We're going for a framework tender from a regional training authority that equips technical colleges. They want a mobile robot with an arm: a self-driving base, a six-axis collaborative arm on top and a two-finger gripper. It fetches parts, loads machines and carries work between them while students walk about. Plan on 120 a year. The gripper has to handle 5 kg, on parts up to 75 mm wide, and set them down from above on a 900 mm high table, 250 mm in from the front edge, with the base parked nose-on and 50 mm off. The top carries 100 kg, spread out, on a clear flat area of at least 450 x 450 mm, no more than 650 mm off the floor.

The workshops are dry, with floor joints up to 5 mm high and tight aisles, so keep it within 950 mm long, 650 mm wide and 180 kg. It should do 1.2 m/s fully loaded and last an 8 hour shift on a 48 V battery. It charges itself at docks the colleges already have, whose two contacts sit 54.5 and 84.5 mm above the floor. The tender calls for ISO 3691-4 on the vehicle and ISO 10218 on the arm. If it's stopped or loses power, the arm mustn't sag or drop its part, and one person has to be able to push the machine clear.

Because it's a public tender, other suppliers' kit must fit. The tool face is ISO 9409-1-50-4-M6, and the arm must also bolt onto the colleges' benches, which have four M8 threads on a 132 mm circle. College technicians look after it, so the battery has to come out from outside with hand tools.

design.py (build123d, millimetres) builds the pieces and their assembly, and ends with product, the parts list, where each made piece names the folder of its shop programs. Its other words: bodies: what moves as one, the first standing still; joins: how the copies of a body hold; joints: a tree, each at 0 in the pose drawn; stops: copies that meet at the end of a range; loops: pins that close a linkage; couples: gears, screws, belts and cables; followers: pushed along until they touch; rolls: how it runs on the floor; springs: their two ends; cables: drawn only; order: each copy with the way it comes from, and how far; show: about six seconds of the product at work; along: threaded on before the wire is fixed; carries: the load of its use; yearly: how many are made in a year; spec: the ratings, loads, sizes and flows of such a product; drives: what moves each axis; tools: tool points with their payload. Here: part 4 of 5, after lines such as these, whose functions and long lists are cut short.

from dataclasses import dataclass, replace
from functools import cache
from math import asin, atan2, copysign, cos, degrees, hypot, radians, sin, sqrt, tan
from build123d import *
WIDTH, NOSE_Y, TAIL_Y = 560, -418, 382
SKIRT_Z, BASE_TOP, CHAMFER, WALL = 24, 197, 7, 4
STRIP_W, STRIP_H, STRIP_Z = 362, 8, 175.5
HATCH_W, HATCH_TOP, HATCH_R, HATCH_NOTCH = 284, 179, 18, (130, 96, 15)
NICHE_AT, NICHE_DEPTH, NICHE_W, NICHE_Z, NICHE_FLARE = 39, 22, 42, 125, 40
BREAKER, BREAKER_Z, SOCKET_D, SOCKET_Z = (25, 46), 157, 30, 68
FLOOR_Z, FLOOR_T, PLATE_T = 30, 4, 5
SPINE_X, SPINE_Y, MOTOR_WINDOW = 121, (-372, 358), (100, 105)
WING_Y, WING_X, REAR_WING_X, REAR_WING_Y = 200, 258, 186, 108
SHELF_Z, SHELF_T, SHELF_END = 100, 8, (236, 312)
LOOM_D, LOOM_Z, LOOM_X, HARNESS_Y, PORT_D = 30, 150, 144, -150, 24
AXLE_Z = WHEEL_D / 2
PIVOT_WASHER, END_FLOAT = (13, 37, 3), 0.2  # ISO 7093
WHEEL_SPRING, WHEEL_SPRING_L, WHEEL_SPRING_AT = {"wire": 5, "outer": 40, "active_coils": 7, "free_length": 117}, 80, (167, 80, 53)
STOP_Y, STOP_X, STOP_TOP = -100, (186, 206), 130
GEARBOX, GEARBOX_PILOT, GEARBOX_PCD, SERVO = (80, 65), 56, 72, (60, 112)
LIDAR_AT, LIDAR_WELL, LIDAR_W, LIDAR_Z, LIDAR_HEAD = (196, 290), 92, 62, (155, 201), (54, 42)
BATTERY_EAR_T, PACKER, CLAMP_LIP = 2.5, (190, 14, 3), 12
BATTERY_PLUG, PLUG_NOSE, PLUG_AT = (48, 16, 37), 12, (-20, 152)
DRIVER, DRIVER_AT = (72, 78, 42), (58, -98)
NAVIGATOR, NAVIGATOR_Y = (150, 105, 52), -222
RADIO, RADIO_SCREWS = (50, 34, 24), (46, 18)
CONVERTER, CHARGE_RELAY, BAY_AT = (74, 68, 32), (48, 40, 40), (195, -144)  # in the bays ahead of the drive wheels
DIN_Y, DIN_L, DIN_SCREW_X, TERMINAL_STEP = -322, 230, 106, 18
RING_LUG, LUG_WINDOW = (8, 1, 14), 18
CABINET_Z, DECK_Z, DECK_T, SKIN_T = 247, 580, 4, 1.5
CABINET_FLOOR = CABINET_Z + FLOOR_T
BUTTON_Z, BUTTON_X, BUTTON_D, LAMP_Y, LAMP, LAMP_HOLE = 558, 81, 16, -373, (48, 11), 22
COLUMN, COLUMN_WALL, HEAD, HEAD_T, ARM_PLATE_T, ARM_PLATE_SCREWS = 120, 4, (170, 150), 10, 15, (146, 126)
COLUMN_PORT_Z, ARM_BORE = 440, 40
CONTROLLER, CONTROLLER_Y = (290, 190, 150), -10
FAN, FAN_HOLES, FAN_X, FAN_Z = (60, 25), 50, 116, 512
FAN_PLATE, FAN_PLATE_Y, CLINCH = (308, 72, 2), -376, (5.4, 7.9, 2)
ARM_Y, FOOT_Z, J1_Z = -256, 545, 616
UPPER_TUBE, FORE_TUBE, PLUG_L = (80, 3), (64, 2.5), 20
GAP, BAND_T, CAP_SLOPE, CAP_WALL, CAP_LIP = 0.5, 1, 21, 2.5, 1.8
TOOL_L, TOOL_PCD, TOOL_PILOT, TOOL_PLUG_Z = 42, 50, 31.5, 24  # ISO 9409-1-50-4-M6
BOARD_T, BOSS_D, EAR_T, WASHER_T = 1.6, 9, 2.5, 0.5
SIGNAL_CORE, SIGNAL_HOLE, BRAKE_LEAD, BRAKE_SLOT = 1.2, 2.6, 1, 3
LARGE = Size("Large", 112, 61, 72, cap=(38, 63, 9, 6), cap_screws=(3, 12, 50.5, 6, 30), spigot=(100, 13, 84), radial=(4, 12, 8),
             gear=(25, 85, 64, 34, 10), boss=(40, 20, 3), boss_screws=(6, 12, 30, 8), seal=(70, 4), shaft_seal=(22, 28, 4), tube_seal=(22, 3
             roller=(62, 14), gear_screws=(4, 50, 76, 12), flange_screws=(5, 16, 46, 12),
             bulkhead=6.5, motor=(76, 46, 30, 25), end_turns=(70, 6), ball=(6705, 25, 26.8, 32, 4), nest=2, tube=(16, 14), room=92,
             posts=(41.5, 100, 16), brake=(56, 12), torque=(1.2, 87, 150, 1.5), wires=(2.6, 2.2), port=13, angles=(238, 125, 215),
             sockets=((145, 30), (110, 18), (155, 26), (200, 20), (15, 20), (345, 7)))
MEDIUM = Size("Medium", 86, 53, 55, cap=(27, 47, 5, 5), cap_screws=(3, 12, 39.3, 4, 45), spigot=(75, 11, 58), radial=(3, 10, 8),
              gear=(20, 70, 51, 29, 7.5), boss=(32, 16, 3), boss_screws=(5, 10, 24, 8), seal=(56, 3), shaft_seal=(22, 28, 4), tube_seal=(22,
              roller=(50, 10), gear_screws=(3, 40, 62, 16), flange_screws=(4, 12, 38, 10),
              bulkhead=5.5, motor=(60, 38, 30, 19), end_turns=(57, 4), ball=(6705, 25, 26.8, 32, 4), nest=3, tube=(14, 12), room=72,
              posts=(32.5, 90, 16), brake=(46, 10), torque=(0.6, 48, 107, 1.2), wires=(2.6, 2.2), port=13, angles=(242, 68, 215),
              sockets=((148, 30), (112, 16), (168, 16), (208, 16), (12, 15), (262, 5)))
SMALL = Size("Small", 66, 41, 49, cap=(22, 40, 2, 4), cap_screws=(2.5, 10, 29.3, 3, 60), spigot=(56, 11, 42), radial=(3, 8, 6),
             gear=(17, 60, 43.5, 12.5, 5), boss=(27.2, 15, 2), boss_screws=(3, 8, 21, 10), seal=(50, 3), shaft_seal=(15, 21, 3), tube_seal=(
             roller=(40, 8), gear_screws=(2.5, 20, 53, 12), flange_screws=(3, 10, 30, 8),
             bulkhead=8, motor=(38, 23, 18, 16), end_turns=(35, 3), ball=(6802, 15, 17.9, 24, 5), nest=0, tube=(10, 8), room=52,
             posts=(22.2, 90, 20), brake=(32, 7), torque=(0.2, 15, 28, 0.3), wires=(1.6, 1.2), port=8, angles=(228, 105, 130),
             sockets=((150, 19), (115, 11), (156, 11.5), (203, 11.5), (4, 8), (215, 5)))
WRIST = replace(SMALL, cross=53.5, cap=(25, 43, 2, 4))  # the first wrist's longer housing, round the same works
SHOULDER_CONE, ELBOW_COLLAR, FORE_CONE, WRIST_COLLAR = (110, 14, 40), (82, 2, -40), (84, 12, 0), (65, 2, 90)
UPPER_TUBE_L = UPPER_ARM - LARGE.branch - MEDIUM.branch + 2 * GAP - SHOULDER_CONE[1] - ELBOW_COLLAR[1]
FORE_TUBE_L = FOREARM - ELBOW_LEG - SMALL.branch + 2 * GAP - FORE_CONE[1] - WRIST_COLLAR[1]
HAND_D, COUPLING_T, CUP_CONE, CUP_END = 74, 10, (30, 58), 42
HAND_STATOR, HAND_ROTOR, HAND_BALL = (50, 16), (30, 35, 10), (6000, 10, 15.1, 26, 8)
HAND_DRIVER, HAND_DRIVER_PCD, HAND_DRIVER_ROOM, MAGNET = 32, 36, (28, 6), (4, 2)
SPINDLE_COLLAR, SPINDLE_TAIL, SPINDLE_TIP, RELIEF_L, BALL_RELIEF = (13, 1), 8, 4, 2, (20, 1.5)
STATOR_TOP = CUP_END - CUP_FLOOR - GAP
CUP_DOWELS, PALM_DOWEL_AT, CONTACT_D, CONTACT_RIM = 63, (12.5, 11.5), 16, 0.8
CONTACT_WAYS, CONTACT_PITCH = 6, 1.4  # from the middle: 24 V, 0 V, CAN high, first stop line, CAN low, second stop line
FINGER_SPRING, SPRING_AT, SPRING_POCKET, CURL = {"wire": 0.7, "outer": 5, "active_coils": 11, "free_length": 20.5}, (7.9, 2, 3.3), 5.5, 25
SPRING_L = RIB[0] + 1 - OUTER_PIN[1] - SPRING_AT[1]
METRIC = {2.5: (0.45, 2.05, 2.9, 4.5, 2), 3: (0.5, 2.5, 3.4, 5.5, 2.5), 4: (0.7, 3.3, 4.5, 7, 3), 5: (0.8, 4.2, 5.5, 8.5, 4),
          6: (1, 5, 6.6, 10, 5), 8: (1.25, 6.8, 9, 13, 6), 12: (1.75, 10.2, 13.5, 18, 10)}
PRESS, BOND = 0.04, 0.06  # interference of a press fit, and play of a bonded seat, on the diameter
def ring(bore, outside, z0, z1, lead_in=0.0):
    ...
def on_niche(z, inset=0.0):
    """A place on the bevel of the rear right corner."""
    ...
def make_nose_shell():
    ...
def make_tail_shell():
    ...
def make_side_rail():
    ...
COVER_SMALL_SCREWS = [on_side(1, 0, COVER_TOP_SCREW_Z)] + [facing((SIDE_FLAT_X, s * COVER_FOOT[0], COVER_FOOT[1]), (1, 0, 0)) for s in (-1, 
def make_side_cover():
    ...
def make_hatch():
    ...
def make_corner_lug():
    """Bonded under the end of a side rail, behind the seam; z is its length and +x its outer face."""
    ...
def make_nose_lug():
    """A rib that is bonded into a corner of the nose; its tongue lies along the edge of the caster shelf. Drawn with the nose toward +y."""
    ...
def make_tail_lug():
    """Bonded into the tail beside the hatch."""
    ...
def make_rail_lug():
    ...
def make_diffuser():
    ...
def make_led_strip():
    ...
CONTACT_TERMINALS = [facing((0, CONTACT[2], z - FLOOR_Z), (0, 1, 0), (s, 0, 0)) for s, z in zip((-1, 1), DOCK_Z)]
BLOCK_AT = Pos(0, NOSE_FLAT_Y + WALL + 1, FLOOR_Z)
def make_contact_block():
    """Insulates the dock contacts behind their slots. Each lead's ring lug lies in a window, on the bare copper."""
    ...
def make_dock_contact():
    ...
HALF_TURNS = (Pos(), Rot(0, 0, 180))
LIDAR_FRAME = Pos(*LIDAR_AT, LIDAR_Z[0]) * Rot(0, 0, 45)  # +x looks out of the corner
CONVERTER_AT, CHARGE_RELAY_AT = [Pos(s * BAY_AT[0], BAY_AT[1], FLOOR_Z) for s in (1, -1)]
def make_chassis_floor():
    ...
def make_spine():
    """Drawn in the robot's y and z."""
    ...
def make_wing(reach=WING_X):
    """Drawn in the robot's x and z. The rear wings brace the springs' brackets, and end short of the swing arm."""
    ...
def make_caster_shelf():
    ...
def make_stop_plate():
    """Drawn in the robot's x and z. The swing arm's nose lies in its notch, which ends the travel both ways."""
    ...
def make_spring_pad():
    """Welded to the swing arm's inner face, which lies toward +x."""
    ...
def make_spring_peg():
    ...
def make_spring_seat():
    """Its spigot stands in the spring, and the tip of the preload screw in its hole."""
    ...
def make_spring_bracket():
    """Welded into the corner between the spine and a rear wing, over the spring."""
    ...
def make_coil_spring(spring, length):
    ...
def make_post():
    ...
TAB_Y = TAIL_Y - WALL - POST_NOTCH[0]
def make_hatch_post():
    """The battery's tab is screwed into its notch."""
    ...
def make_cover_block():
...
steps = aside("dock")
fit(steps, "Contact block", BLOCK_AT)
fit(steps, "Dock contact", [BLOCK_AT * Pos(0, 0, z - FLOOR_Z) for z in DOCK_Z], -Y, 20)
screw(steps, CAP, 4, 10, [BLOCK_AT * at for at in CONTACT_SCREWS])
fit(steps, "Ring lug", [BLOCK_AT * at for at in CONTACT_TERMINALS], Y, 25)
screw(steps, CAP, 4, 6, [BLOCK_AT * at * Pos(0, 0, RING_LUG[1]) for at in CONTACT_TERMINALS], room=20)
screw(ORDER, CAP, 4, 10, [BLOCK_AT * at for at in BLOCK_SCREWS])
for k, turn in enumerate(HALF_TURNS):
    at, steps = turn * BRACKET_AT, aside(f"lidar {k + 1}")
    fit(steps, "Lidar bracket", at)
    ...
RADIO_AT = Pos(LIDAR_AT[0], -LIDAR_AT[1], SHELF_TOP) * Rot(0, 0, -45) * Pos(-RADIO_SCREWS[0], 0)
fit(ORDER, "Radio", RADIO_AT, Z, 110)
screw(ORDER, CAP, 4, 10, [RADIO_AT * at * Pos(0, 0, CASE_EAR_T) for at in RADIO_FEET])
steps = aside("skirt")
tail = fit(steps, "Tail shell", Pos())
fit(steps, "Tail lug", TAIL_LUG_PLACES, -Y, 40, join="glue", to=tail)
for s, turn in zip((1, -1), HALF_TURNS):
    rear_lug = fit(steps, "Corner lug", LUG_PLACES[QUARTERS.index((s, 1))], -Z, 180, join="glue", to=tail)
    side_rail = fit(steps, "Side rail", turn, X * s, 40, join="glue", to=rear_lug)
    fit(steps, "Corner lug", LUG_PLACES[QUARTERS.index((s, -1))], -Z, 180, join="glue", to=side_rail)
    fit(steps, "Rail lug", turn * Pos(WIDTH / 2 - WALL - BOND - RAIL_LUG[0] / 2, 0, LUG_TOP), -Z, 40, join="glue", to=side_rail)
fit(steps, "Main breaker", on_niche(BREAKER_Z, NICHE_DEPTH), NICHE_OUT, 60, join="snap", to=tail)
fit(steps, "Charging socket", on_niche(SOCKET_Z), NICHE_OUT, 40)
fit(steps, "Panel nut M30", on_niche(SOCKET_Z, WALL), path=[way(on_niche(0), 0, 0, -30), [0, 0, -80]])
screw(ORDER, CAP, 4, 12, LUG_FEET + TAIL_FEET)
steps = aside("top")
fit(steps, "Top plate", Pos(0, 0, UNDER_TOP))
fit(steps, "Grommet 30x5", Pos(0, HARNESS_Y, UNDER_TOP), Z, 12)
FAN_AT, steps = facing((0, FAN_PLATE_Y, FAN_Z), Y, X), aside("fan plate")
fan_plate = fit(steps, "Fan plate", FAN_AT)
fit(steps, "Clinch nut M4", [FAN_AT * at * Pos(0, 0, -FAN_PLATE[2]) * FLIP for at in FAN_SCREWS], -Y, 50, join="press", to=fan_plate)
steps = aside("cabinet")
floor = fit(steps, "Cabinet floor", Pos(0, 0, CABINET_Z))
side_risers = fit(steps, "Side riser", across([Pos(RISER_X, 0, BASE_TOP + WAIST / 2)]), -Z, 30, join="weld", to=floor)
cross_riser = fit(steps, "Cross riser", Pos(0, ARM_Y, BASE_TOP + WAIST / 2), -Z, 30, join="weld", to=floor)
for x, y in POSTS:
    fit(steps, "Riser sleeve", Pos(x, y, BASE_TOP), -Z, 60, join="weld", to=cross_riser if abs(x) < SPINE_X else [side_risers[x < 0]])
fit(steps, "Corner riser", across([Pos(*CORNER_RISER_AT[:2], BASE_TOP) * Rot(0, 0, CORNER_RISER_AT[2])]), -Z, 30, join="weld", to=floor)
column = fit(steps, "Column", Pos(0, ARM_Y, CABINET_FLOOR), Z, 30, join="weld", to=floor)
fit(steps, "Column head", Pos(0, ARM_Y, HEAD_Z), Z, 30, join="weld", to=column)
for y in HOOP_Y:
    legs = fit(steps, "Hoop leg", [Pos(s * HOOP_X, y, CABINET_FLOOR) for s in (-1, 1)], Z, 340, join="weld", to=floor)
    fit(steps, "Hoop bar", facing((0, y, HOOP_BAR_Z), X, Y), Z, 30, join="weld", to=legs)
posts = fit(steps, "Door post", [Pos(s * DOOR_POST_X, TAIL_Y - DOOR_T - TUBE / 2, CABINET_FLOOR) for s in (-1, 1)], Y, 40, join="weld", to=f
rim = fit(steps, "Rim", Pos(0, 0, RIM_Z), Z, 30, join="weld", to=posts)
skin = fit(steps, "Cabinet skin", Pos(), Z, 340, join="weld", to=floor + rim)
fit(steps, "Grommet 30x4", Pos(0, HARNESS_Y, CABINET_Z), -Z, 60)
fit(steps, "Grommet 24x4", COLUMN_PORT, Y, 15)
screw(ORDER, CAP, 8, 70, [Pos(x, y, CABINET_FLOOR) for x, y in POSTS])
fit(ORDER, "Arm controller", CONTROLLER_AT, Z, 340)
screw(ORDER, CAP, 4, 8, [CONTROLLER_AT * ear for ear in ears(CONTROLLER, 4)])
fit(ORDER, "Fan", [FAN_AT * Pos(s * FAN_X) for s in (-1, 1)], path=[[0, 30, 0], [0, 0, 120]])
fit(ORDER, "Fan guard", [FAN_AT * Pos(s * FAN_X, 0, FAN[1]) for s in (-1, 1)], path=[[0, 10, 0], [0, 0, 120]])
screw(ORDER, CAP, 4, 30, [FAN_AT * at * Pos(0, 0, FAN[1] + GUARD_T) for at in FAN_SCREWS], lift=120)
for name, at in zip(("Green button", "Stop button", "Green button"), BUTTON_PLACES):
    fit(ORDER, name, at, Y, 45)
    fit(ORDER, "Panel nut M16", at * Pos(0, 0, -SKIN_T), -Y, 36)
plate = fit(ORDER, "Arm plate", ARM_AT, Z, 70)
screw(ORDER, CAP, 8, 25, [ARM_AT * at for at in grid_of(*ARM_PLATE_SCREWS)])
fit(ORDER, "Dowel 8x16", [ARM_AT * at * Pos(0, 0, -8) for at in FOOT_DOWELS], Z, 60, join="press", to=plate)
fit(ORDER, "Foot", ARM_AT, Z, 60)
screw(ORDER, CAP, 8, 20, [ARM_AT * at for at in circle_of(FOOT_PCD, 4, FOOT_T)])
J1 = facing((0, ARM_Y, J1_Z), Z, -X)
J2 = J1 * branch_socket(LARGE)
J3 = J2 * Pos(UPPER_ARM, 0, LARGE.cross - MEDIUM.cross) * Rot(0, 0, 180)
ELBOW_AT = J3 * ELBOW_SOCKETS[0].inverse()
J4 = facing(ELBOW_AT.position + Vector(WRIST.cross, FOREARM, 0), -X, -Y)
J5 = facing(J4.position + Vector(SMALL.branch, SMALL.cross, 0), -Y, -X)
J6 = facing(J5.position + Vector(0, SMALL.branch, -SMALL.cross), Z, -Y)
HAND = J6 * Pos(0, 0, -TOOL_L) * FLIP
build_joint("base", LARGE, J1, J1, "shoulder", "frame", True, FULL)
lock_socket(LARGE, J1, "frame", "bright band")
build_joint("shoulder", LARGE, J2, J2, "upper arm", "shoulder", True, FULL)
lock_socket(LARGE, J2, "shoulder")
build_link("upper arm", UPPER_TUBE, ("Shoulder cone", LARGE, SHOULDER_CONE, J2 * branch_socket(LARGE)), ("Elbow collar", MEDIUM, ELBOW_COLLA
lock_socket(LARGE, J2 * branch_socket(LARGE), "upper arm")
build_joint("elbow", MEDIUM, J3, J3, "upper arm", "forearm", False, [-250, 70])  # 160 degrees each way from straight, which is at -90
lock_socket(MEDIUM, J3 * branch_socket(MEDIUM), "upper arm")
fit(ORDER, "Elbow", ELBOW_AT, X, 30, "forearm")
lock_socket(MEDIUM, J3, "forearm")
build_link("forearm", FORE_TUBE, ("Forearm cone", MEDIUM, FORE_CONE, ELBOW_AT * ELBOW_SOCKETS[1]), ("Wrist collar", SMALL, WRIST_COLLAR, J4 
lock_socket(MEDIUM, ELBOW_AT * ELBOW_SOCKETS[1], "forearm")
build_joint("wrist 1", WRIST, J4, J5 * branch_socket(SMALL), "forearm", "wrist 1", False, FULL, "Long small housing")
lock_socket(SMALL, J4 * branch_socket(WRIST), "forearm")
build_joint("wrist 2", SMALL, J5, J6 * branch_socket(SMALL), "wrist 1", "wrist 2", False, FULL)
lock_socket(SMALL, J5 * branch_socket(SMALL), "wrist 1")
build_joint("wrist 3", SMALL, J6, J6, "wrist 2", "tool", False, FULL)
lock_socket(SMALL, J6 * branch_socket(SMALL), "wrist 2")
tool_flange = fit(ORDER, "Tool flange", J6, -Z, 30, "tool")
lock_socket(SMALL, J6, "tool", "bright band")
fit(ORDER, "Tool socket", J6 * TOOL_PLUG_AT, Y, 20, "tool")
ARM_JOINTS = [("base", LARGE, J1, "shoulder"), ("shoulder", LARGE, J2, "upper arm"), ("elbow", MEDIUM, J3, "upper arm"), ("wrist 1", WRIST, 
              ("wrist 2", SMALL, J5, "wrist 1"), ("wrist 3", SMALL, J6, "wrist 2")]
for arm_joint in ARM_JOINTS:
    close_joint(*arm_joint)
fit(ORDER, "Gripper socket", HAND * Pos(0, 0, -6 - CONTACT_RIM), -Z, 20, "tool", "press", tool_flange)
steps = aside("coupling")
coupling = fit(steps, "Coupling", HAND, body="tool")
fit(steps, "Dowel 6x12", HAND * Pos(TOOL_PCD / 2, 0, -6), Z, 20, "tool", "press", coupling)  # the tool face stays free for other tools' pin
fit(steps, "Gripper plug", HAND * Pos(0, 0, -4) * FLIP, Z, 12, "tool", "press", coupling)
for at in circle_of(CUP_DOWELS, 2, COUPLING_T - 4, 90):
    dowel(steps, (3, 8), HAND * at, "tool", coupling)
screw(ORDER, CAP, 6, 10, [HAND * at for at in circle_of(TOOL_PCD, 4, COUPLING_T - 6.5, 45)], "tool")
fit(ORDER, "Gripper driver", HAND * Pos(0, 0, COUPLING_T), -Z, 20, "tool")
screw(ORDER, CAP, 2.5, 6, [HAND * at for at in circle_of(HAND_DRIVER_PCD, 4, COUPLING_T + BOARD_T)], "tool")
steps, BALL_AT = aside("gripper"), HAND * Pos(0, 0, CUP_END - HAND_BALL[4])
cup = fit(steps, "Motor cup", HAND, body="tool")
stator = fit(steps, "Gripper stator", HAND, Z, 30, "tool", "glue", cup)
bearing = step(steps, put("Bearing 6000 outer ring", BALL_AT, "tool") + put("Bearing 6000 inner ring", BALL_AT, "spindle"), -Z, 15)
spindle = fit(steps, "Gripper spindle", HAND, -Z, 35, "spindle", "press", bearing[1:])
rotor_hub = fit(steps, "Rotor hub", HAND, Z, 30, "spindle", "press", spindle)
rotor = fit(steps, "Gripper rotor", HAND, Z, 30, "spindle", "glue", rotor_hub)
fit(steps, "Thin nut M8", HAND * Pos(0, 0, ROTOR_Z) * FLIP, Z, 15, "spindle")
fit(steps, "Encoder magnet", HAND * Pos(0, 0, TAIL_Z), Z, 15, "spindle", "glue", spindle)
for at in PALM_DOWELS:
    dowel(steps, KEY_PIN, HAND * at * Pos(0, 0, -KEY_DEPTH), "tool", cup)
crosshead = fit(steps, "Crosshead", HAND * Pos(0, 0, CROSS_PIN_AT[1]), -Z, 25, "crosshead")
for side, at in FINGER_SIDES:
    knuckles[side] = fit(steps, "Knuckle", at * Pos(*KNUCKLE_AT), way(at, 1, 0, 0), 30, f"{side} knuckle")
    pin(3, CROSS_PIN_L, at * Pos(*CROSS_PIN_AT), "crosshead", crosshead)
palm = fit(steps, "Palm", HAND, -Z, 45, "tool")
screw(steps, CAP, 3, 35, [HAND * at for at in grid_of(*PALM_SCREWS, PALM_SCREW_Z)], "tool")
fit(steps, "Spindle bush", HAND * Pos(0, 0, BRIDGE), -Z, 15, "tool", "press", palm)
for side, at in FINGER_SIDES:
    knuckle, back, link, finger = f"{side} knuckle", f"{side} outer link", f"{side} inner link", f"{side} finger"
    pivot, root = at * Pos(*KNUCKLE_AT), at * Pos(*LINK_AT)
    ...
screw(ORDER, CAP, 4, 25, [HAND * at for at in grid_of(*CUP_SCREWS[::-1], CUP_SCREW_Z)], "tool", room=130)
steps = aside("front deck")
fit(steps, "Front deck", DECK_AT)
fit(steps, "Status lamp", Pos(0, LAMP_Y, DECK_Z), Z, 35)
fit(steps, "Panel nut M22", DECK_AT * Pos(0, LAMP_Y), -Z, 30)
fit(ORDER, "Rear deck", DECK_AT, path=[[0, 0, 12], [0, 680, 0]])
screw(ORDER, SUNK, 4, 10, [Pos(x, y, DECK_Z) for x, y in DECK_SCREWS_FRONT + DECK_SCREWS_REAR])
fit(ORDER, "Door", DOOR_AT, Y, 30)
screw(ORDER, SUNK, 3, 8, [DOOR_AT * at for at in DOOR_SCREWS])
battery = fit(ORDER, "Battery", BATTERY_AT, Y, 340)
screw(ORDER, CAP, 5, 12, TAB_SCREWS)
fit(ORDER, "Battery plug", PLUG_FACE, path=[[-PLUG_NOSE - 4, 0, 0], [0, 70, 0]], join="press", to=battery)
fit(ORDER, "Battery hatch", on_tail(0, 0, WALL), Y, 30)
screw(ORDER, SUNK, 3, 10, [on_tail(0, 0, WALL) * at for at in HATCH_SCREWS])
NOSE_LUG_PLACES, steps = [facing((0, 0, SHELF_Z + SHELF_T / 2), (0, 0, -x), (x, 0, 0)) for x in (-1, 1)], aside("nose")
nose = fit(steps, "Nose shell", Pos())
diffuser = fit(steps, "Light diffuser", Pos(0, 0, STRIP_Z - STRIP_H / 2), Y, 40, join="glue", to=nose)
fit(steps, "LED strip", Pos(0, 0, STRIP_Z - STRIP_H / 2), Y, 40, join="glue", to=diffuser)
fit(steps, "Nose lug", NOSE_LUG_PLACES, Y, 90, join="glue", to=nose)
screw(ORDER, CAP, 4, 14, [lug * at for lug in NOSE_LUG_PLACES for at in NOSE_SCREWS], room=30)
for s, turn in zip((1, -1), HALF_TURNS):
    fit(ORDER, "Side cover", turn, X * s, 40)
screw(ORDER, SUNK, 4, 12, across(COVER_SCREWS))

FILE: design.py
screw(ORDER, SUNK, 3, 10, across(COVER_SMALL_SCREWS))


# ======================================================================================================================
# Cables
# ======================================================================================================================
# Rails
#   48 V, 60 A   battery > plug > main breaker > fuse block. The dock charges it through the dock relay (20 A), and the socket through the charge
#                relay (15 A), whose coil the charger feeds by the socket's pilot pin: with no charger in it the socket is dead.
#   48 V, 30 A   fuse block > drive contactor > power stages of the two wheel drivers (10 A, 25 A peak).
#   48 V, 20 A   fuse block > arm contactor > the arm controller's motor bus (8 A, 16 A peak) > joint motors and brakes, from board to board.
#                To the elbow it runs in 1.5 mm2 with XT30 plugs (30 A), and those three motors (11, 11 and 9 A peak) have MR30 plugs (15 A).
#                The elbow's board has a 7 A fuse for the wrists (6.3 A peak), whose bus runs in 0.5 mm2 with Pico-Lock 2.0 plugs (6.5 A).
#   48 V, 5 A    fuse block > the arm controller's computer and its 24 V supply. No stop cuts it.
#   24 V, 3 A    arm controller > fans, status lamp, and along the arm to each board's logic, the gripper and the tool socket (2 A).
#   24 V, 6 A    fuse block > converter > the logic of both wheel drivers, the safety relay and the navigation controller > lidars, radio,
#                light strip and dock relay's coil. No stop cuts it, so the drivers count on and stay on the CAN.
# Drivers and inputs
#   Wheel motor, brake and encoder   its wheel driver, by one hybrid cable; the drivers hang on the navigation controller's CAN.
#   Wheel motor's safety encoder     the safety relay's speed monitor, by a cable of its own.
#   Joint motor and brake            the driver board under the joint's cap, each by a lead with a keyed plug on top of the board.
#   Joint encoders                   one head for each ring, soldered under that board, each on a bus of its own.
#   Gripper motor and encoder        the gripper driver, on 24 V, CAN and both stop lines through sprung contacts in the middle of the tool face.
#   Lidars, radio, arm controller    the navigation controller's Ethernet, which has no safety duty.
# Stop circuit, in yellow cable. The safety relay is a modular PL e controller with a speed monitor, and all of it has two channels.
#   Inputs    the stop button (2); the OSSD pair of each lidar (4); the mirror contacts of both contactors (2); both green buttons (4); the socket's
#             plug contacts (2); the navigation controller's call for a station's field (3); both safety encoders.
#   Outputs   torque off to both wheel drivers; the 24 V of both wheel brakes; the arm controller's stop inputs; the two stop lines that run through
#             it to every joint and the gripper; both contactors' coils; five pairs of field select lines to the lidars.
#   Fields    follow the measured speed and turn of the wheels: 1.15 m ahead up to 1.5 m/s, 0.5 m up to 0.8 and 0.25 m up to 0.3. That is 0.15 s
#             to respond, a skid at 1.4 m/s2 and 0.1 m to spare. Only under 0.1 m/s is a station's field granted, which leaves out the outline of
#             that dock or table. The arm runs only at standstill, inside a field that covers its reach round the station.
#   Lidar     wheels and arm brake for 0.8 s; then the wheels' torque, their brakes' supply and both stop lines are cut. Either line alone takes the
#             gate supply from every joint and closes its brake, and takes the gripper's torque off; its self-locking spindle keeps the part.
#   Button    the same; then both contactors drop.
#   Charger   while a plug is in the socket, the wheels' torque and their brakes' supply stay cut.
#   Reset     only the left green button restores power after the stop button or the charger. The right one, while it is held, lifts the wheel
#             brakes with the torque off, so that the robot can be pushed.
CABLES, BEND = [], 3.4


def cable(d, *route, finish="black rubber"):
    """A run from corner to corner, bent to BEND diameters. A body's name in the route carries the corners after it."""
    corners, body = [], "frame"
    for item in route:
        if isinstance(item, str):
            body = item
        else:
            corners.append((body, Vector(*item)))
    ways = [(b - a).normalized() for (_, a), (_, b) in zip(corners, corners[1:])]
    through = [(*corners[0], ways[0])]
    for (body, corner), a, b in zip(corners[1:], ways, ways[1:]):
        half = radians(a.get_angle(b)) / 2
        if half < 0.01:
            through.append((body, corner, a))
        else:
            leg, rise = BEND * d * tan(half), BEND * d * (1 / cos(half) - 1)
            through += [(body, corner - a * leg, a), (body, corner + (b - a).normalized() * rise, (a + b).normalized()), (body, corner + b * leg, b)]
    through.append((*corners[-1], ways[-1]))
    CABLES.append({"d": d, "finish": finish, "through": [[body, [round(v, 2) for v in p], [round(v, 4) for v in t]] for body, p, t in through]})


def terminal(name, side, along=0.0, row=0):
    return Vector(DEVICE_X[name] + along, DIN_Y + side * (30 + 5 * row), FLOOR_Z + RAIL_DEVICES[name][1] - TERMINAL_STEP)


def navigator_port(k, y):
    return Vector(k * NAVIGATOR[0] / 13, NAVIGATOR_Y + y, FLOOR_Z + NAVIGATOR[2])


def driver_port(s, k, y):
    return Vector(s * (DRIVER_AT[0] + k * DRIVER[0] / 7), DRIVER_AT[1] + y, FLOOR_Z + DRIVER[2])


def over(port, z):
    return Vector(port.X, port.Y, z)


def jumper(d, a, b, z, **more):
    cable(d, a, over(a, z), over(b, z), b, **more)


def into_bay(d, start, at, case, along, y, z, **more):
    """From between the spines down onto a case in a side bay; y and z are the run's place in the spine's grommet."""
    port, level = Vector(at.position.X + along, HARNESS_Y + y, FLOOR_Z + case[2]), LOOM_Z + z
    cable(d, start, over(start, level), (copysign(SPINE_X - 30, port.X), port.Y, level), over(port, level), port, **more)


# ---- Supply
for k, colour in ((1, "red rubber"), (-1, "black rubber")):
    pole_in, pole_out = [on_niche(z + 4 * k, NICHE_DEPTH + 30) * Pos(x, 0) for x, z in ((6, BREAKER_Z + 9), (-6, LOOM_Z))]
    fuse, z, high = terminal("Fuse block", 1, -8 + 4 * k), LOOM_Z + 4 * k, pole_in.position.Z
    lead, turn_in = PLUG_FACE * Pos(0, -9 * k, BATTERY_PLUG[0] - PLUG_NOSE), Vector(*point(pole_in, 0, 0, -24))
    cable(6, point(lead), point(lead, 0, 0, 14), (-SPINE_X + 18, TAB_Y, high), (-HATCH_W / 2 + 2, TAB_Y, high), (-HATCH_W / 2 + 2, turn_in.Y, high), turn_in,
          point(pole_in), finish=colour)
    cable(6, point(pole_out), point(pole_out, 0, 0, -50), (-LOOM_X + 2, WING_Y + 25, z), (-LOOM_X + 2, HARNESS_Y + 3, z), (fuse.X, HARNESS_Y + 3, z),
          over(fuse, z), fuse, finish=colour)
socket, port = on_niche(SOCKET_Z, 26), Vector(*point(CHARGE_RELAY_AT, 10, 10, CHARGE_RELAY[2]))
cable(5, point(socket), point(socket, 0, 0, -18), (-LOOM_X - 22, SHELF_END[1] + 10, 136), (-LOOM_X - 4.5, WING_Y + 35, LOOM_Z), (-LOOM_X - 4.5, STOP_Y + 30, LOOM_Z),
      over(port, LOOM_Z), port)
into_bay(5, terminal("Fuse block", 1, 4), CHARGE_RELAY_AT, CHARGE_RELAY, -10, -7, 1)
for k, colour in ((1, "red rubber"), (-1, "black rubber")):
    pole = Y * 4 * k
    for n, name in enumerate(("Drive contactor", "Arm contactor")):
        jumper(4, terminal("Fuse block", -1, 10 - 8 * n) + pole, terminal(name, -1, 6) + pole, 112 + 14 * n, finish=colour)
    into_bay(4, terminal("Fuse block", -1, -6) + pole, CONVERTER_AT, CONVERTER, 21 - 10 * k, 6, -3 - 2.5 * k, finish=colour)
    jumper(4, terminal("Dock relay", 1, -4) + pole, terminal("Fuse block", 1, 13) + pole, 104, finish=colour)
for lug, along, colour in zip(CONTACT_TERMINALS, (-4, 4), ("black rubber", "red rubber")):
    barrel, relay = BLOCK_AT * lug * Pos(6, 0, RING_LUG[2]), terminal("Dock relay", -1, along)
    turn_up = Vector(*point(barrel, 0, 0, 13))
    cable(3.5, point(barrel), turn_up, over(turn_up, 114), over(relay, 114), relay, finish=colour)

# ---- Drives, stop circuit and sensors of the base
for s, side in ((1, "left"), (-1, "right")):
    jumper(6, terminal("Drive contactor", 1, 7 * s), driver_port(s, -2, -25), 128 + 4 * s)
    jumper(4, navigator_port(2 * s, 40), driver_port(s, 0, -25), 104)
    motor = Vector(s * DRIVER_AT[0], 0, AXLE_Z + SERVO[0] / 2)
    cable(7, driver_port(s, 0, 15), over(driver_port(s, 0, 15), 150), f"{side} swing arm", over(motor, 150), motor, finish="orange rubber")
    jumper(4, terminal("Safety relay", 1, 4 * s, 1), driver_port(s, 2, -25), 140, finish="yellow rubber")
    port, encoder = terminal("Safety relay", 1, 3 * s - 14), motor - X * s * SERVO[0] / 2
    cable(4, port, over(port, 178), f"{side} swing arm", over(encoder, 178), encoder, finish="yellow rubber")
    lidar, port = HALF_TURNS[s < 0] * LIDAR_FRAME * Pos(-LIDAR_W / 2, 0, 12), navigator_port(5 * s, 20)
    cable(5, point(lidar), (s * LOOM_X, s * (WING_Y + 38), LOOM_Z), (s * LOOM_X, HARNESS_Y - 1, LOOM_Z), (port.X, HARNESS_Y - 1, LOOM_Z - 8), over(port, 120), port)
    port, z = terminal("Safety relay", 1, 3 * s + 20), LOOM_Z + 6
    cable(4, point(lidar, 0, 0, 7), (s * (LOOM_X + 3), s * (WING_Y + 38), z), (s * (LOOM_X + 3), HARNESS_Y - 2, z), (s * (SPINE_X - 20), HARNESS_Y - 2, z),
          over(port, z), port, finish="yellow rubber")
radio, port = Vector(*point(RADIO_AT, 14, -16, RADIO[2])), navigator_port(5, -20)
cable(5, radio, over(radio, LOOM_Z), (LOOM_X, -WING_Y - 25, LOOM_Z), (LOOM_X, HARNESS_Y - 7, LOOM_Z + 3), (port.X + 20, HARNESS_Y - 7, LOOM_Z + 3), over(port, 140), port)
into_bay(3, terminal("Safety relay", 1, 29), CONVERTER_AT, CONVERTER, 0, 4, 6, finish="red rubber")
into_bay(4, navigator_port(6, -40), CONVERTER_AT, CONVERTER, -21, -5, -7, finish="red rubber")
into_bay(3, driver_port(1, 2, 10), CONVERTER_AT, CONVERTER, -11, 1, -9, finish="red rubber")
jumper(3, driver_port(1, -2, 10), driver_port(-1, -2, 10), 90, finish="red rubber")  # the drivers' logic
port, z = terminal("Safety relay", 1, 10, 1), LOOM_Z - 5.5
cable(3, point(socket, -8, 0, 0), point(socket, -8, 0, -18), (-LOOM_X - 14, SHELF_END[1] + 14, 130), (-LOOM_X - 4, WING_Y + 35, z), (-LOOM_X - 4, HARNESS_Y - 6, z),
      (20 - SPINE_X, HARNESS_Y - 6, z), over(port, z), port, finish="yellow rubber")  # the socket's plug contacts
jumper(3, terminal("Safety relay", -1, -5), terminal("Arm contactor", -1, 14), 124, finish="yellow rubber")
jumper(3, terminal("Safety relay", -1, 5), terminal("Drive contactor", -1, 14), 133, finish="yellow rubber")
jumper(3, terminal("Safety relay", 1, 10, -1), navigator_port(4, -35), 124)  # tells of a stop, and calls for a station's field
jumper(3, terminal("Dock relay", 1, 4), navigator_port(2, -35), 104)
port = navigator_port(1, -35)
cable(3, (port.X, NOSE_Y + WALL + 6.2, STRIP_Z), over(port, STRIP_Z), port)

# ---- Up through the waist, and in the cabinet
CASE_FRONT, CASE_REAR, CASE_TOP = CONTROLLER_Y - CONTROLLER[1] / 2, CONTROLLER_Y + CONTROLLER[1] / 2, CABINET_FLOOR + CONTROLLER[2]
for d, port, x, y, z, colour in ((8, terminal("Arm contactor", 1), -5, 2, 300, "black"), (5, navigator_port(0, 0), 3, 7, 330, "black"),
                                 (4, terminal("Fuse block", 1, -4, 1), -6, -5, 350, "black"), (3, terminal("Safety relay", 1, -23), 8, 3, 370, "yellow")):
    cable(d, port, over(port, 125 + 3 * d), (x, HARNESS_Y + y, 125 + 3 * d), (x, HARNESS_Y + y, z), (x, CASE_FRONT, z), finish=f"{colour} rubber")
for k, (button, depth) in enumerate(zip(BUTTON_PLACES, (28, 32, 28))):
    port, x, y, z = terminal("Safety relay", 1, -29, k - 1), 3.5 * k, HARNESS_Y - 8 + 2 * k, 161 + 4 * k
    rise = Vector(*point(button, 0, 0, -80))
    cable(3, port, over(port, z), (x, y, z), (x, y, CASE_TOP - 30), (20 + 4 * k, y, CASE_TOP + 12), (20 + 4 * k, CASE_REAR, CASE_TOP + 12), over(rise, CASE_TOP + 12), rise,
          point(button, 0, 0, -depth), finish="yellow rubber")
for s in (-1, 1):
    fan_y = FAN_PLATE_Y + FAN[1] / 2
    cable(3, (s * FAN_X, fan_y, FAN_Z - FAN[0] / 2), (s * FAN_X, fan_y, CASE_TOP - 40), (s * FAN_X, CASE_FRONT, CASE_TOP - 40))
cable(4, (0, LAMP_Y + 4, DECK_Z - 26), (0, LAMP_Y + 4, CASE_TOP - 20), (COLUMN / 2 + 15, LAMP_Y + 4, CASE_TOP - 20), (COLUMN / 2 + 15, CASE_FRONT, CASE_TOP - 20))


# ---- The arm's bus: two loose silicone wires for 48 V, and six thin cores for 24 V, CAN and the two stop lines. Nothing grips them between the bushes
# of two boards, so a full turn spreads over the tube and the next housing or link. Their plugs pass the tubes, and 30 mm of slack lets a board be lifted.
def into_socket(j, at, side, k, wire):
    """Mouth and corner of the bow by which a run leaves its bush."""
    name, d = (f"{side} signal", SIGNAL_CORE) if k == 2 else (f"{side} power", wire)
    top, radius = j.board_z + BOARD_T + GAP, BEND * d
    mouth = (socket_at(j, name) * Pos(0, 0 if k == 2 else (0.5 - k) * 1.5 * wire, top + 1.5)).position
    hole = Vector(lead_hole(j, name)[0], (k - 1) * bus_pitch(wire), top + 1.5)
    reach = (mouth - hole).length - radius
    dip = asin(radius / hypot(reach, 1.5)) - atan2(1.5, reach)
    return [point(at, *mouth), point(at, hole.X, hole.Y, top + radius * tan(radians(45) + dip / 2))]


def bus(wire, *stations, first=None, last=None, runs=(0, 1, 2)):
    """The runs lie side by side along each station's y. first and last: joint size, place and side of the board at that end."""
    for k in runs:
        route, before, y = [], None, (k - 1) * bus_pitch(wire)
        for at in stations:
            if isinstance(at, str):
                route.append(at)
                continue
            if before and Plane(before).y_dir.dot(Plane(at).y_dir) < -0.9:  # half a twist
                route.append((before.position + at.position) / 2 + (at.position - before.position).normalized().cross(Plane(at).y_dir) * y)
            route.append(point(at, 0, y, 0))
            before = at
        route[1:1] = into_socket(*first, k, wire) if first else []
        route += into_socket(*last, k, wire)[::-1] if last else []
        cable(SIGNAL_CORE if k == 2 else wire, *route, finish=("red rubber", "black rubber", "violet rubber")[k])


def under_rim(j, at):
    return [at * Pos(j.notch, 0, j.board_z), at * Pos(j.notch, 0, j.board_z - 1 - 0.7 * BEND * j.wires[0])]


def out_of_branch(j, at):
    """From the bush in the board's rim, round the wall of the motor, onto the branch's axis."""
    side = (j.wall + j.branch - j.spigot[1]) / 2
    return [*under_rim(j, at), at * Pos(side, 0, j.ledge_z + 6), at * Pos(side, 0, j.cross)]


def along_link(j, at):
    return [at * Pos(j.branch + 50, 0, j.board_z - 14), at * Pos(j.r + 4, 0, j.board_z - 14), *under_rim(j, at)[::-1]]


def hub(j, at):
    return at * Pos(0, 0, j.board_z - 6)


THICK, THIN, SIDEWAYS = LARGE.wires[0], SMALL.wires[0], Rot(0, 0, 90)
bus(THICK, "frame", *[Pos(0, y, z) * SIDEWAYS for y, z in ((CASE_FRONT + 25, CASE_TOP), (CASE_FRONT + 25, COLUMN_PORT_Z), (ARM_Y, COLUMN_PORT_Z), (ARM_Y, J1_Z))],
    "shoulder", hub(LARGE, J1), last=(LARGE, J1, "Hub"))
bus(THICK, "shoulder", *out_of_branch(LARGE, J1), J1 * Pos(LARGE.branch, 0, LARGE.cross), "upper arm", hub(LARGE, J2), first=(LARGE, J1, "Rim"), last=(LARGE, J2, "Hub"))
bus(THICK, "upper arm", *out_of_branch(LARGE, J2), J2 * Pos(LARGE.branch + 40, 0, LARGE.cross), *along_link(MEDIUM, J3), first=(LARGE, J2, "Rim"), last=(MEDIUM, J3, "Rim"))
bus(THIN, "upper arm", hub(MEDIUM, J3), "forearm", J3 * SIDEWAYS, ELBOW_AT * Rot(-90, 0, 0), *along_link(WRIST, J4), first=(MEDIUM, J3, "Hub"), last=(WRIST, J4, "Rim"))
for j, at, body, next_at, next_body in ((WRIST, J4, "forearm", J5, "wrist 1"), (SMALL, J5, "wrist 1", J6, "wrist 2")):
    bus(THIN, body, hub(j, at), next_body, next_at * Pos(SMALL.branch, 0, SMALL.cross), *out_of_branch(SMALL, next_at)[::-1], first=(j, at, "Hub"), last=(SMALL, next_at, "Rim"))
bus(THIN, "wrist 2", hub(SMALL, J6), "tool", J6, J6 * Pos(0, 0, 12 + CONTACT_RIM - TOOL_L), first=(SMALL, J6, "Hub"), runs=(1, 2))
cable(1.5, "tool", point(J6, -5, 0, 12 + CONTACT_RIM - TOOL_L), point(J6, -5, 0, -TOOL_PLUG_Z), point(J6 * TOOL_PLUG_AT, 0, 0, -8))
cable(3, "tool", point(HAND, 0, 0, 2), point(HAND, 0, 0, COUPLING_T + 2 - HAND_DRIVER_ROOM[1]))
for phase, colour in zip((-1, 0, 1), ("red rubber", "black rubber", "orange rubber")):
    lead, reach = HAND * Rot(0, 0, 45) * Pos(0, 3 * phase, COUPLING_T + 1), HAND_STATOR[0] / 2 - 3
    cable(1.2, "tool", point(lead, HAND_DRIVER / 2, 0, 0), point(lead, reach, 0, 0), point(lead, reach, 0, STATOR_TOP - HAND_STATOR[1] - COUPLING_T - 1), finish=colour)
for _, j, at, body in ARM_JOINTS:  # flat leads, drawn to their thickness
    stator, brake = at * Rot(0, 0, j.angles[0]) * Pos(lead_radius(j), 0), at * Rot(0, 0, j.angles[1]) * Pos(j.brake[0] / 2, 0, j.brake_z + 4)
    motor_hole, brake_hole, top = lead_hole(j, "Motor"), lead_hole(j, "Brake"), j.board_z + BOARD_T + 2
    cable(j.wires[1], body, point(stator, 0, 0, j.ledge_z - 1), point(stator, 0, 0, j.ledge_z + j.wires[1]), point(at, *motor_hole, top - 5 * j.wires[1]),
          point(at, *motor_hole, top), point(at * socket_at(j, "Motor"), 0, 0, top), finish="orange rubber")
    cable(BRAKE_LEAD, body, point(brake), point(at, *brake_hole, j.brake_z + 4), point(at, *brake_hole, top), point(at * socket_at(j, "Brake"), 0, 0, top), finish="red rubber")

def copies(name, piece):
    return [place * piece for place in PLACES[name]]


if __name__ == "__main__":
    assembly = Compound(children=[
        *copies("Chassis floor", make_chassis_floor()),  # Chassis floor
        *copies("Spine", make_spine()),  # Spine
        *copies("Wing", make_wing()),  # Wing
        *copies("Rear wing", make_wing(REAR_WING_X)),  # Rear wing
        *copies("Caster shelf", make_caster_shelf()),  # Caster shelf
        *copies("Cover block", make_cover_block()),  # Cover block
        *copies("Post", make_post()),  # Post
        *copies("Hatch post", make_hatch_post()),  # Hatch post
        *copies("Pivot boss", make_pivot_boss()),  # Pivot boss
        *copies("Top plate", make_top_plate()),  # Top plate
        *copies("Swing arm", make_swing_arm()),  # Swing arm
        *copies("Pivot tube", make_pivot_tube()),  # Pivot tube
        *copies("Stop plate", make_stop_plate()),  # Stop plate
        *copies("Spring pad", make_spring_pad()),  # Spring pad
        *copies("Spring peg", make_spring_peg()),  # Spring peg
        *copies("Spring seat", make_spring_seat()),  # Spring seat
        *copies("Spring bracket", make_spring_bracket()),  # Spring bracket
        *copies("Wheel spring", make_coil_spring(WHEEL_SPRING, WHEEL_SPRING_L)),  # Wheel spring
        *copies("Wheel hub", make_wheel_hub()),  # Wheel hub
        *copies("Battery tray", make_battery_tray()),  # Battery tray
        *copies("Battery packer", make_battery_strip()),  # Battery packer
        *copies("Battery clamp", make_battery_strip(CLAMP_LIP)),  # Battery clamp
        *copies("Lidar bracket", make_lidar_bracket()),  # Lidar bracket
        *copies("Contact block", make_contact_block()),  # Contact block
        *copies("Dock contact", make_dock_contact()),  # Dock contact
        *copies("Nose shell", make_nose_shell()),  # Nose shell
        *copies("Tail shell", make_tail_shell()),  # Tail shell
        *copies("Side rail", make_side_rail()),  # Side rail
        *copies("Side cover", make_side_cover()),  # Side cover
        *copies("Battery hatch", make_hatch()),  # Battery hatch
        *copies("Corner lug", make_corner_lug()),  # Corner lug
        *copies("Nose lug", make_nose_lug()),  # Nose lug
        *copies("Tail lug", make_tail_lug()),  # Tail lug
        *copies("Rail lug", make_rail_lug()),  # Rail lug
        *copies("Light diffuser", make_diffuser()),  # Light diffuser
        *copies("Cabinet floor", make_cabinet_floor()),  # Cabinet floor
        *copies("Side riser", make_side_riser()),  # Side riser
        *copies("Cross riser", make_cross_riser()),  # Cross riser
        *copies("Riser sleeve", make_riser_sleeve()),  # Riser sleeve
        *copies("Corner riser", make_corner_riser()),  # Corner riser
        *copies("Column", make_column()),  # Column
        *copies("Column head", make_column_head()),  # Column head
        *copies("Fan plate", make_fan_plate()),  # Fan plate
        *copies("Hoop leg", make_hoop_leg()),  # Hoop leg
        *copies("Hoop bar", make_hoop_bar()),  # Hoop bar
        *copies("Door post", make_door_post()),  # Door post
        *copies("Rim", make_rim()),  # Rim
        *copies("Cabinet skin", make_cabinet_skin()),  # Cabinet skin
        *copies("Door", make_door()),  # Door
        *copies("Front deck", make_front_deck()),  # Front deck
        *copies("Rear deck", make_rear_deck()),  # Rear deck
        *copies("Arm plate", make_arm_plate()),  # Arm plate
        *copies("Foot", make_foot()),  # Foot
        *copies("Long small housing", make_housing(WRIST)),  # Long small housing
        *copies("Elbow", make_elbow()),  # Elbow
        *copies("Shoulder cone", make_tube_flange(LARGE, SHOULDER_CONE, UPPER_TUBE)),  # Shoulder cone
        *copies("Elbow collar", make_tube_flange(MEDIUM, ELBOW_COLLAR, UPPER_TUBE)),  # Elbow collar
        *copies("Forearm cone", make_tube_flange(MEDIUM, FORE_CONE, FORE_TUBE)),  # Forearm cone
        *copies("Wrist collar", make_tube_flange(SMALL, WRIST_COLLAR, FORE_TUBE)),  # Wrist collar
        *copies("Upper arm tube", make_link_tube(UPPER_TUBE, UPPER_TUBE_L, SHOULDER_CONE[2])),  # Upper arm tube
        *copies("Forearm tube", make_link_tube(FORE_TUBE, FORE_TUBE_L, FORE_CONE[2])),  # Forearm tube
        *copies("Tool flange", make_tool_flange()),  # Tool flange
        *copies("Coupling", make_coupling()),  # Coupling
        *copies("Motor cup", make_motor_cup()),  # Motor cup
        *copies("Palm", make_palm()),  # Palm
        *copies("Gripper spindle", make_hand_spindle()),  # Gripper spindle
        *copies("Rotor hub", make_rotor_hub()),  # Rotor hub
        *copies("Crosshead", make_crosshead()),  # Crosshead
        *copies("Knuckle", make_knuckle()),  # Knuckle
        *copies("Outer link", make_outer_link()),  # Outer link
        *copies("Inner link", make_inner_link()),  # Inner link
        *copies("Finger", make_finger()),  # Finger
        *copies("Finger pad", make_finger_pad()),  # Finger pad
        *copies("Finger spring", make_coil_spring(FINGER_SPRING, SPRING_L)),  # Finger spring
        *copies("Large housing", make_housing(LARGE)),  # Large housing
        *copies("Large cap", make_cap(LARGE)),  # Large cap
        *copies("Large output flange", make_output_flange(LARGE)),  # Large output flange
        *copies("Large cable tube", make_cable_tube(LARGE)),  # Large cable tube
        *copies("Large rotor shaft", make_rotor_shaft(LARGE)),  # Large rotor shaft
        *copies("Large bearing plate", make_bearing_plate(LARGE)),  # Large bearing plate
        *copies("Large driver board", make_driver_board(LARGE)),  # Large driver board
        *copies("Large stator", make_stator(LARGE)),  # Large stator
        *copies("Large rotor", make_rotor(LARGE)),  # Large rotor
        *copies("Large circular spline", make_circular_spline(LARGE)),  # Large circular spline
        *copies("Large flexspline", make_flexspline(LARGE)),  # Large flexspline
        *copies("Large wave generator", make_wave_generator(LARGE)),  # Large wave generator
        *copies("Large output bearing outer ring", make_roller_outer(LARGE)),  # Large output bearing outer ring
        *copies("Large output bearing inner ring", make_roller_inner(LARGE)),  # Large output bearing inner ring
        *copies("Large brake", make_brake_body(LARGE)),  # Large brake
        *copies("Large brake hub", make_brake_hub(LARGE)),  # Large brake hub
        *copies("Large motor encoder", make_motor_encoder(LARGE)),  # Large motor encoder
        *copies("Large output encoder", make_output_encoder(LARGE)),  # Large output encoder
        *copies("Large standoff", make_standoff(LARGE)),  # Large standoff
        *copies("Large lip seal", make_lip_seal(LARGE)),  # Large lip seal
        *copies("Large shaft seal", make_lip_seal(LARGE, "shaft seal")),  # Large shaft seal
        *copies("Large tube seal", make_lip_seal(LARGE, "tube seal")),  # Large tube seal
        *copies("Large band", make_band(LARGE)),  # Large band
        *copies("Medium housing", make_housing(MEDIUM)),  # Medium housing
        *copies("Medium cap", make_cap(MEDIUM)),  # Medium cap
        *copies("Medium output flange", make_output_flange(MEDIUM)),  # Medium output flange
        *copies("Medium cable tube", make_cable_tube(MEDIUM)),  # Medium cable tube
        *copies("Medium rotor shaft", make_rotor_shaft(MEDIUM)),  # Medium rotor shaft
        *copies("Medium bearing plate", make_bearing_plate(MEDIUM)),  # Medium bearing plate
        *copies("Medium driver board", make_driver_board(MEDIUM)),  # Medium driver board
        *copies("Medium stator", make_stator(MEDIUM)),  # Medium stator
        *copies("Medium rotor", make_rotor(MEDIUM)),  # Medium rotor
        *copies("Medium circular spline", make_circular_spline(MEDIUM)),  # Medium circular spline
        *copies("Medium flexspline", make_flexspline(MEDIUM)),  # Medium flexspline
        *copies("Medium wave generator", make_wave_generator(MEDIUM)),  # Medium wave generator
        *copies("Medium output bearing outer ring", make_roller_outer(MEDIUM)),  # Medium output bearing outer ring
        *copies("Medium output bearing inner ring", make_roller_inner(MEDIUM)),  # Medium output bearing inner ring
        *copies("Medium brake", make_brake_body(MEDIUM)),  # Medium brake
        *copies("Medium brake hub", make_brake_hub(MEDIUM)),  # Medium brake hub
        *copies("Medium motor encoder", make_motor_encoder(MEDIUM)),  # Medium motor encoder
        *copies("Medium output encoder", make_output_encoder(MEDIUM)),  # Medium output encoder
        *copies("Medium standoff", make_standoff(MEDIUM)),  # Medium standoff
        *copies("Medium lip seal", make_lip_seal(MEDIUM)),  # Medium lip seal
        *copies("Medium shaft seal", make_lip_seal(MEDIUM, "shaft seal")),  # Medium shaft seal
        *copies("Medium tube seal", make_lip_seal(MEDIUM, "tube seal")),  # Medium tube seal
        *copies("Medium band", make_band(MEDIUM)),  # Medium band
        *copies("Small housing", make_housing(SMALL)),  # Small housing
        *copies("Small cap", make_cap(SMALL)),  # Small cap
        *copies("Small output flange", make_output_flange(SMALL)),  # Small output flange
        *copies("Small cable tube", make_cable_tube(SMALL)),  # Small cable tube
        *copies("Small rotor shaft", make_rotor_shaft(SMALL)),  # Small rotor shaft
        *copies("Small bearing plate", make_bearing_plate(SMALL)),  # Small bearing plate
        *copies("Small driver board", make_driver_board(SMALL)),  # Small driver board
        *copies("Small stator", make_stator(SMALL)),  # Small stator
        *copies("Small rotor", make_rotor(SMALL)),  # Small rotor
        *copies("Small circular spline", make_circular_spline(SMALL)),  # Small circular spline
        *copies("Small flexspline", make_flexspline(SMALL)),  # Small flexspline
        *copies("Small wave generator", make_wave_generator(SMALL)),  # Small wave generator
        *copies("Small output bearing outer ring", make_roller_outer(SMALL)),  # Small output bearing outer ring
        *copies("Small output bearing inner ring", make_roller_inner(SMALL)),  # Small output bearing inner ring
        *copies("Small brake", make_brake_body(SMALL)),  # Small brake
        *copies("Small brake hub", make_brake_hub(SMALL)),  # Small brake hub
        *copies("Small motor encoder", make_motor_encoder(SMALL)),  # Small motor encoder
        *copies("Small output encoder", make_output_encoder(SMALL)),  # Small output encoder
        *copies("Small standoff", make_standoff(SMALL)),  # Small standoff
        *copies("Small lip seal", make_lip_seal(SMALL)),  # Small lip seal
        *copies("Small shaft seal", make_lip_seal(SMALL, "shaft seal")),  # Small shaft seal
        *copies("Small tube seal", make_lip_seal(SMALL, "tube seal")),  # Small tube seal
        *copies("Small band", make_band(SMALL)),  # Small band
        *copies("Large cable bush", make_cable_bush(LARGE, THICK)),  # Large cable bush
        *copies("Medium cable bush", make_cable_bush(MEDIUM, THIN)),  # Medium cable bush
        *copies("Small cable bush", make_cable_bush(SMALL, THIN)),  # Small cable bush
        *copies("Large bright band", make_band(LARGE)),  # Large bright band
        *copies("Small bright band", make_band(SMALL)),  # Small bright band
        *copies("Bearing 6705 outer ring", make_ball_ring(LARGE.ball, True)),  # Bearing 6705 outer ring
        *copies("Bearing 6705 inner ring", make_ball_ring(LARGE.ball, False)),  # Bearing 6705 inner ring
        *copies("Wave washer 32", make_wave_washer(LARGE)),  # Wave washer 32
        *copies("Bearing 6802 outer ring", make_ball_ring(SMALL.ball, True)),  # Bearing 6802 outer ring
        *copies("Bearing 6802 inner ring", make_ball_ring(SMALL.ball, False)),  # Bearing 6802 inner ring
        *copies("Wave washer 24", make_wave_washer(SMALL)),  # Wave washer 24
        *copies("Encoder head", make_encoder_head(0)),  # Encoder head
        *copies("Output encoder head", make_encoder_head(1)),  # Output encoder head
        *copies("Stud M2.5x16", make_stud(16)),  # Stud M2.5x16
        *copies("Stud M2.5x20", make_stud(20)),  # Stud M2.5x20
        *copies("Tool socket", make_tool_socket()),  # Tool socket
        *copies("Gripper socket", make_gripper_contact(0)),  # Gripper socket
        *copies("Gripper plug", make_gripper_contact(CONTACT_WAYS)),  # Gripper plug
        *copies("Gripper stator", make_hand_stator()),  # Gripper stator
        *copies("Gripper rotor", make_hand_rotor()),  # Gripper rotor
        *copies("Gripper driver", make_hand_driver()),  # Gripper driver
        *copies("Encoder magnet", make_round(ring(0, MAGNET[0], 0, MAGNET[1], 0.15))),  # Encoder magnet
        *copies("Bearing 6000 outer ring", make_ball_ring(HAND_BALL, True)),  # Bearing 6000 outer ring
        *copies("Bearing 6000 inner ring", make_ball_ring(HAND_BALL, False)),  # Bearing 6000 inner ring
        *copies("Spindle bush", make_round(ring(SPINDLE_TIP, 6 + PRESS, 0, 8, 0.2))),  # Spindle bush
        *copies("Wheel gearmotor", make_gearmotor()),  # Wheel gearmotor
        *copies("Wheel gearmotor flange", make_gearmotor_flange()),  # Wheel gearmotor flange
        *copies("Tyre", make_tyre()),  # Tyre
        *copies("Pivot bush", make_pivot_bush()),  # Pivot bush
        *copies("Pivot washer", make_round(ring(*PIVOT_WASHER[:2], 0, PIVOT_WASHER[2]))),  # Pivot washer
        *copies("Caster plate", make_caster_plate()),  # Caster plate
        *copies("Caster fork", make_caster_fork()),  # Caster fork
        *copies("Caster wheel", make_caster_wheel()),  # Caster wheel
        *copies("Lidar", make_lidar()),  # Lidar
        *copies("Lidar head", make_lidar_head()),  # Lidar head
        *copies("Radio", make_radio()),  # Radio
        *copies("Battery", make_battery()),  # Battery
        *copies("Battery plug", make_battery_plug()),  # Battery plug
        *copies("Ring lug", make_ring_lug()),  # Ring lug
        *copies("Wheel driver", make_case(DRIVER, 2, 6)),  # Wheel driver
        *copies("Navigation controller", make_case(NAVIGATOR, 4, 12)),  # Navigation controller
        *copies("Arm controller", make_case(CONTROLLER, 4, 16)),  # Arm controller
        *copies("Mounting rail", make_din_rail()),  # Mounting rail
        *copies("Fuse block", make_din_device(*RAIL_DEVICES["Fuse block"])),  # Fuse block
        *copies("Drive contactor", make_din_device(*RAIL_DEVICES["Drive contactor"])),  # Drive contactor
        *copies("Arm contactor", make_din_device(*RAIL_DEVICES["Arm contactor"])),  # Arm contactor
        *copies("Dock relay", make_din_device(*RAIL_DEVICES["Dock relay"])),  # Dock relay
        *copies("Safety relay", make_din_device(*RAIL_DEVICES["Safety relay"])),  # Safety relay
        *copies("Converter", make_case(CONVERTER, 4, 6)),  # Converter
        *copies("Charge relay", make_case(CHARGE_RELAY)),  # Charge relay
        *copies("LED strip", make_led_strip()),  # LED strip
        *copies("Main breaker", make_breaker()),  # Main breaker
        *copies("Charging socket", make_charging_socket()),  # Charging socket
        *copies("Stop button", make_stop_button()),  # Stop button
        *copies("Green button", make_green_button()),  # Green button
        *copies("Status lamp", make_status_lamp()),  # Status lamp
        *copies("Fan", make_fan()),  # Fan
        *copies("Fan guard", make_fan_guard()),  # Fan guard
        *copies("Clinch nut M4", make_clinch_nut()),  # Clinch nut M4
        *copies("Panel nut M16", make_panel_nut(BUTTON_D)),  # Panel nut M16
        *copies("Panel nut M22", make_panel_nut(LAMP_HOLE)),  # Panel nut M22
        *copies("Panel nut M30", make_panel_nut(SOCKET_D)),  # Panel nut M30
        *copies("Grommet 30x5", make_grommet(LOOM_D, PLATE_T)),  # Grommet 30x5
        *copies("Grommet 30x4", make_grommet(LOOM_D, FLOOR_T)),  # Grommet 30x4
        *copies("Grommet 24x5", make_grommet(PORT_D, PLATE_T)),  # Grommet 24x5
        *copies("Grommet 24x4", make_grommet(PORT_D, COLUMN_WALL)),  # Grommet 24x4
        *copies("Dowel 3x8", make_dowel(3, 8)),  # Dowel 3x8
        *copies("Dowel 4x6", make_dowel(4, 6)),  # Dowel 4x6
        *copies("Dowel 6x12", make_dowel(6, 12)),  # Dowel 6x12
        *copies("Dowel 8x16", make_dowel(8, 16)),  # Dowel 8x16
        *copies("Pin 3x12", make_dowel(3, 12)),  # Pin 3x12
        *copies("Pin 3x26", make_dowel(3, 26)),  # Pin 3x26
        *copies("Pin 4x10", make_dowel(4, 10)),  # Pin 4x10
        *copies("Pin 4x28", make_dowel(4, 28)),  # Pin 4x28
        *copies("Cap screw M2.5x6", make_screw(CAP, 2.5, 6)),  # Cap screw M2.5x6
        *copies("Cap screw M2.5x10", make_screw(CAP, 2.5, 10)),  # Cap screw M2.5x10
        *copies("Cap screw M2.5x20", make_screw(CAP, 2.5, 20)),  # Cap screw M2.5x20
        *copies("Cap screw M3x8", make_screw(CAP, 3, 8)),  # Cap screw M3x8
        *copies("Cap screw M3x10", make_screw(CAP, 3, 10)),  # Cap screw M3x10
        *copies("Cap screw M3x12", make_screw(CAP, 3, 12)),  # Cap screw M3x12
        *copies("Cap screw M3x35", make_screw(CAP, 3, 35)),  # Cap screw M3x35
        *copies("Cap screw M3x40", make_screw(CAP, 3, 40)),  # Cap screw M3x40
        *copies("Cap screw M4x6", make_screw(CAP, 4, 6)),  # Cap screw M4x6
        *copies("Cap screw M4x8", make_screw(CAP, 4, 8)),  # Cap screw M4x8
        *copies("Cap screw M4x10", make_screw(CAP, 4, 10)),  # Cap screw M4x10
        *copies("Cap screw M4x12", make_screw(CAP, 4, 12)),  # Cap screw M4x12
        *copies("Cap screw M4x14", make_screw(CAP, 4, 14)),  # Cap screw M4x14
        *copies("Cap screw M4x25", make_screw(CAP, 4, 25)),  # Cap screw M4x25
        *copies("Cap screw M4x30", make_screw(CAP, 4, 30)),  # Cap screw M4x30
        *copies("Cap screw M4x50", make_screw(CAP, 4, 50)),  # Cap screw M4x50
        *copies("Cap screw M5x10", make_screw(CAP, 5, 10)),  # Cap screw M5x10
        *copies("Cap screw M5x12", make_screw(CAP, 5, 12)),  # Cap screw M5x12
        *copies("Cap screw M5x16", make_screw(CAP, 5, 16)),  # Cap screw M5x16
        *copies("Cap screw M6x10", make_screw(CAP, 6, 10)),  # Cap screw M6x10
        *copies("Cap screw M6x12", make_screw(CAP, 6, 12)),  # Cap screw M6x12
        *copies("Cap screw M6x16", make_screw(CAP, 6, 16)),  # Cap screw M6x16
        *copies("Cap screw M6x20", make_screw(CAP, 6, 20)),  # Cap screw M6x20
        *copies("Cap screw M8x20", make_screw(CAP, 8, 20)),  # Cap screw M8x20
        *copies("Cap screw M8x25", make_screw(CAP, 8, 25)),  # Cap screw M8x25
        *copies("Cap screw M8x70", make_screw(CAP, 8, 70)),  # Cap screw M8x70
        *copies("Cap screw M12x25", make_screw(CAP, 12, 25)),  # Cap screw M12x25
        *copies("Countersunk screw M3x8", make_screw(SUNK, 3, 8)),  # Countersunk screw M3x8
        *copies("Countersunk screw M3x10", make_screw(SUNK, 3, 10)),  # Countersunk screw M3x10
        *copies("Countersunk screw M4x10", make_screw(SUNK, 4, 10)),  # Countersunk screw M4x10
        *copies("Countersunk screw M4x12", make_screw(SUNK, 4, 12)),  # Countersunk screw M4x12

        *copies("Set screw M3x20", make_screw(SET, 3, 20)),  # Set screw M3x20
        *copies("Set screw M12x60", make_screw(SET, 12, 60)),  # Set screw M12x60
        *copies("Thin nut M8", make_thin_nut(8)),  # Thin nut M8
        *copies("Thin nut M12", make_thin_nut(12)),  # Thin nut M12
    ])

# ======================================================================================================================
# The product
# ======================================================================================================================
STEEL, SHEET, PANEL = "mild steel S235", "steel DC01", "aluminium 5052-H32"
ALLOY, HARD_ALLOY, CASTING = "aluminium 6061-T6", "aluminium 7075-T6", "aluminium A356"
GREY, DECK_GREY, BLACK, DARK, BLUE, BRIGHT = "#525355 paint", "#6e6e6f paint", "#1c1c1e paint", "#303237 paint", "#1aa3d2 paint", "chrome"


def made(name, material, finish, **more):
    return {name: {"folder": name.lower().replace(" ", "_"), "material": material, "finish": finish, **more}}


def bought(name, sold_as, grams, finish="steel", material="steel", **more):
    return {name: {"bought": sold_as, "grams": grams, "finish": finish, "material": material, **more}}


def threads(male, d, length, places, pitch=None):
    """Threads that run from each place along its -z."""
    return [{"male": male, "d": d, "pitch": pitch or METRIC[d][0], "from": point(at), "to": point(at, 0, 0, -length)} for at in places]


def joint_pieces(j, stator, rotor, spline, cup, generator, outer, inner, brake):
    """The pieces of one joint size; the numbers are grams."""
    n, (torque, _, _, holding) = j.name, j.torque
    motor = f"frameless brushless motor {j.motor[0]} x {j.motor[3]}, 48 V, {torque} N m"
    gear = f"strain wave reducer size {j.gear[0]}, 100:1, hollow {'short-cup' if j is SMALL else 'long-cup high-torque'} component set, wave generator bored to order"
    # The reducer's maker sells this bearing and its slim seal to suit the set; the rollers are drawn as a ridge
    roller = f"crossed roller bearing {j.boss[1]} x {j.gear[1]} x {j.roller[1]} for reducer size {j.gear[0]}, inner ring tapped on both faces"
    held = f"spring-applied brake {j.brake[0]} x {j.brake[1]}, 48 V, {holding} N m"
    return {
        **made(f"{n} housing", CASTING, DARK), **made(f"{n} cap", "PA12", BLUE), **made(f"{n} output flange", HARD_ALLOY, "aluminium"),
        **made(f"{n} cable tube", ALLOY, "grey anodised aluminium"), **made(f"{n} rotor shaft", "alloy steel 42CrMo4", "steel"),
        **made(f"{n} bearing plate", ALLOY, "aluminium"), **made(f"{n} driver board", "FR4", "green plastic"),
        **bought(f"{n} stator", motor, stator, "copper"), **bought(f"{n} rotor", motor, rotor),
        **bought(f"{n} circular spline", gear, spline), **bought(f"{n} wave generator", gear, generator), **bought(f"{n} flexspline", gear, cup),
        **bought(f"{n} output bearing outer ring", roller, outer),
        **bought(f"{n} output bearing inner ring", roller, inner, threads=[t for hole in roller_threads(j) for t in threads(False, *hole)]),
        **bought(f"{n} brake", held, brake, "blackened steel"), **bought(f"{n} brake hub", held, round(brake / 6)),
        **bought(f"{n} motor encoder", f"absolute magnetic encoder ring {j.ball[1] - 1} x {encoder_d(j)[0]} x 2 on a steel carrier", round(0.6 * j.ball[1]), "black plastic"),
        **bought(f"{n} output encoder", f"absolute magnetic encoder ring {j.tube_seat:g} x {encoder_d(j)[1]} x 2 on a steel carrier, bore H7", round(j.ball[1] / 3), "black plastic"),
        **bought(f"{n} standoff", f"hexagon standoff M2.5 x {j.post_l:g}, tapped through", round(j.post_l / 9, 1), "brass", "brass",
                 threads=threads(False, 2.5, j.post_l, [Pos(0, 0, j.post_l)])),
        **{f"{n} {name}": {"bought": "radial lip seal {} x {} x {}".format(*size), "grams": round((size[1] ** 2 - size[0] ** 2) * size[2] / 1200, 1),
                           "finish": "black rubber", "material": "rubber NBR"} for name, size in seals(j).items()},
        **bought(f"{n} cable bush", f"slit rubber cable bush for a hole of {j.port}, three ways", round(j.port ** 2 / 450, 1), "black rubber", "rubber EPDM"),
        **bought(f"{n} band", f"flat rubber seam band {j.spigot[1] - 1} x 1, stretched 3% onto {j.d - 3}", round(j.d / 25), "#303237 plastic", "rubber NBR"),
    }


def panel_part(name, sold_as, grams, finish, d, length, material="PC"):
    return bought(name, sold_as, grams, finish, material, threads=threads(True, d, length, [Pos()], 1))
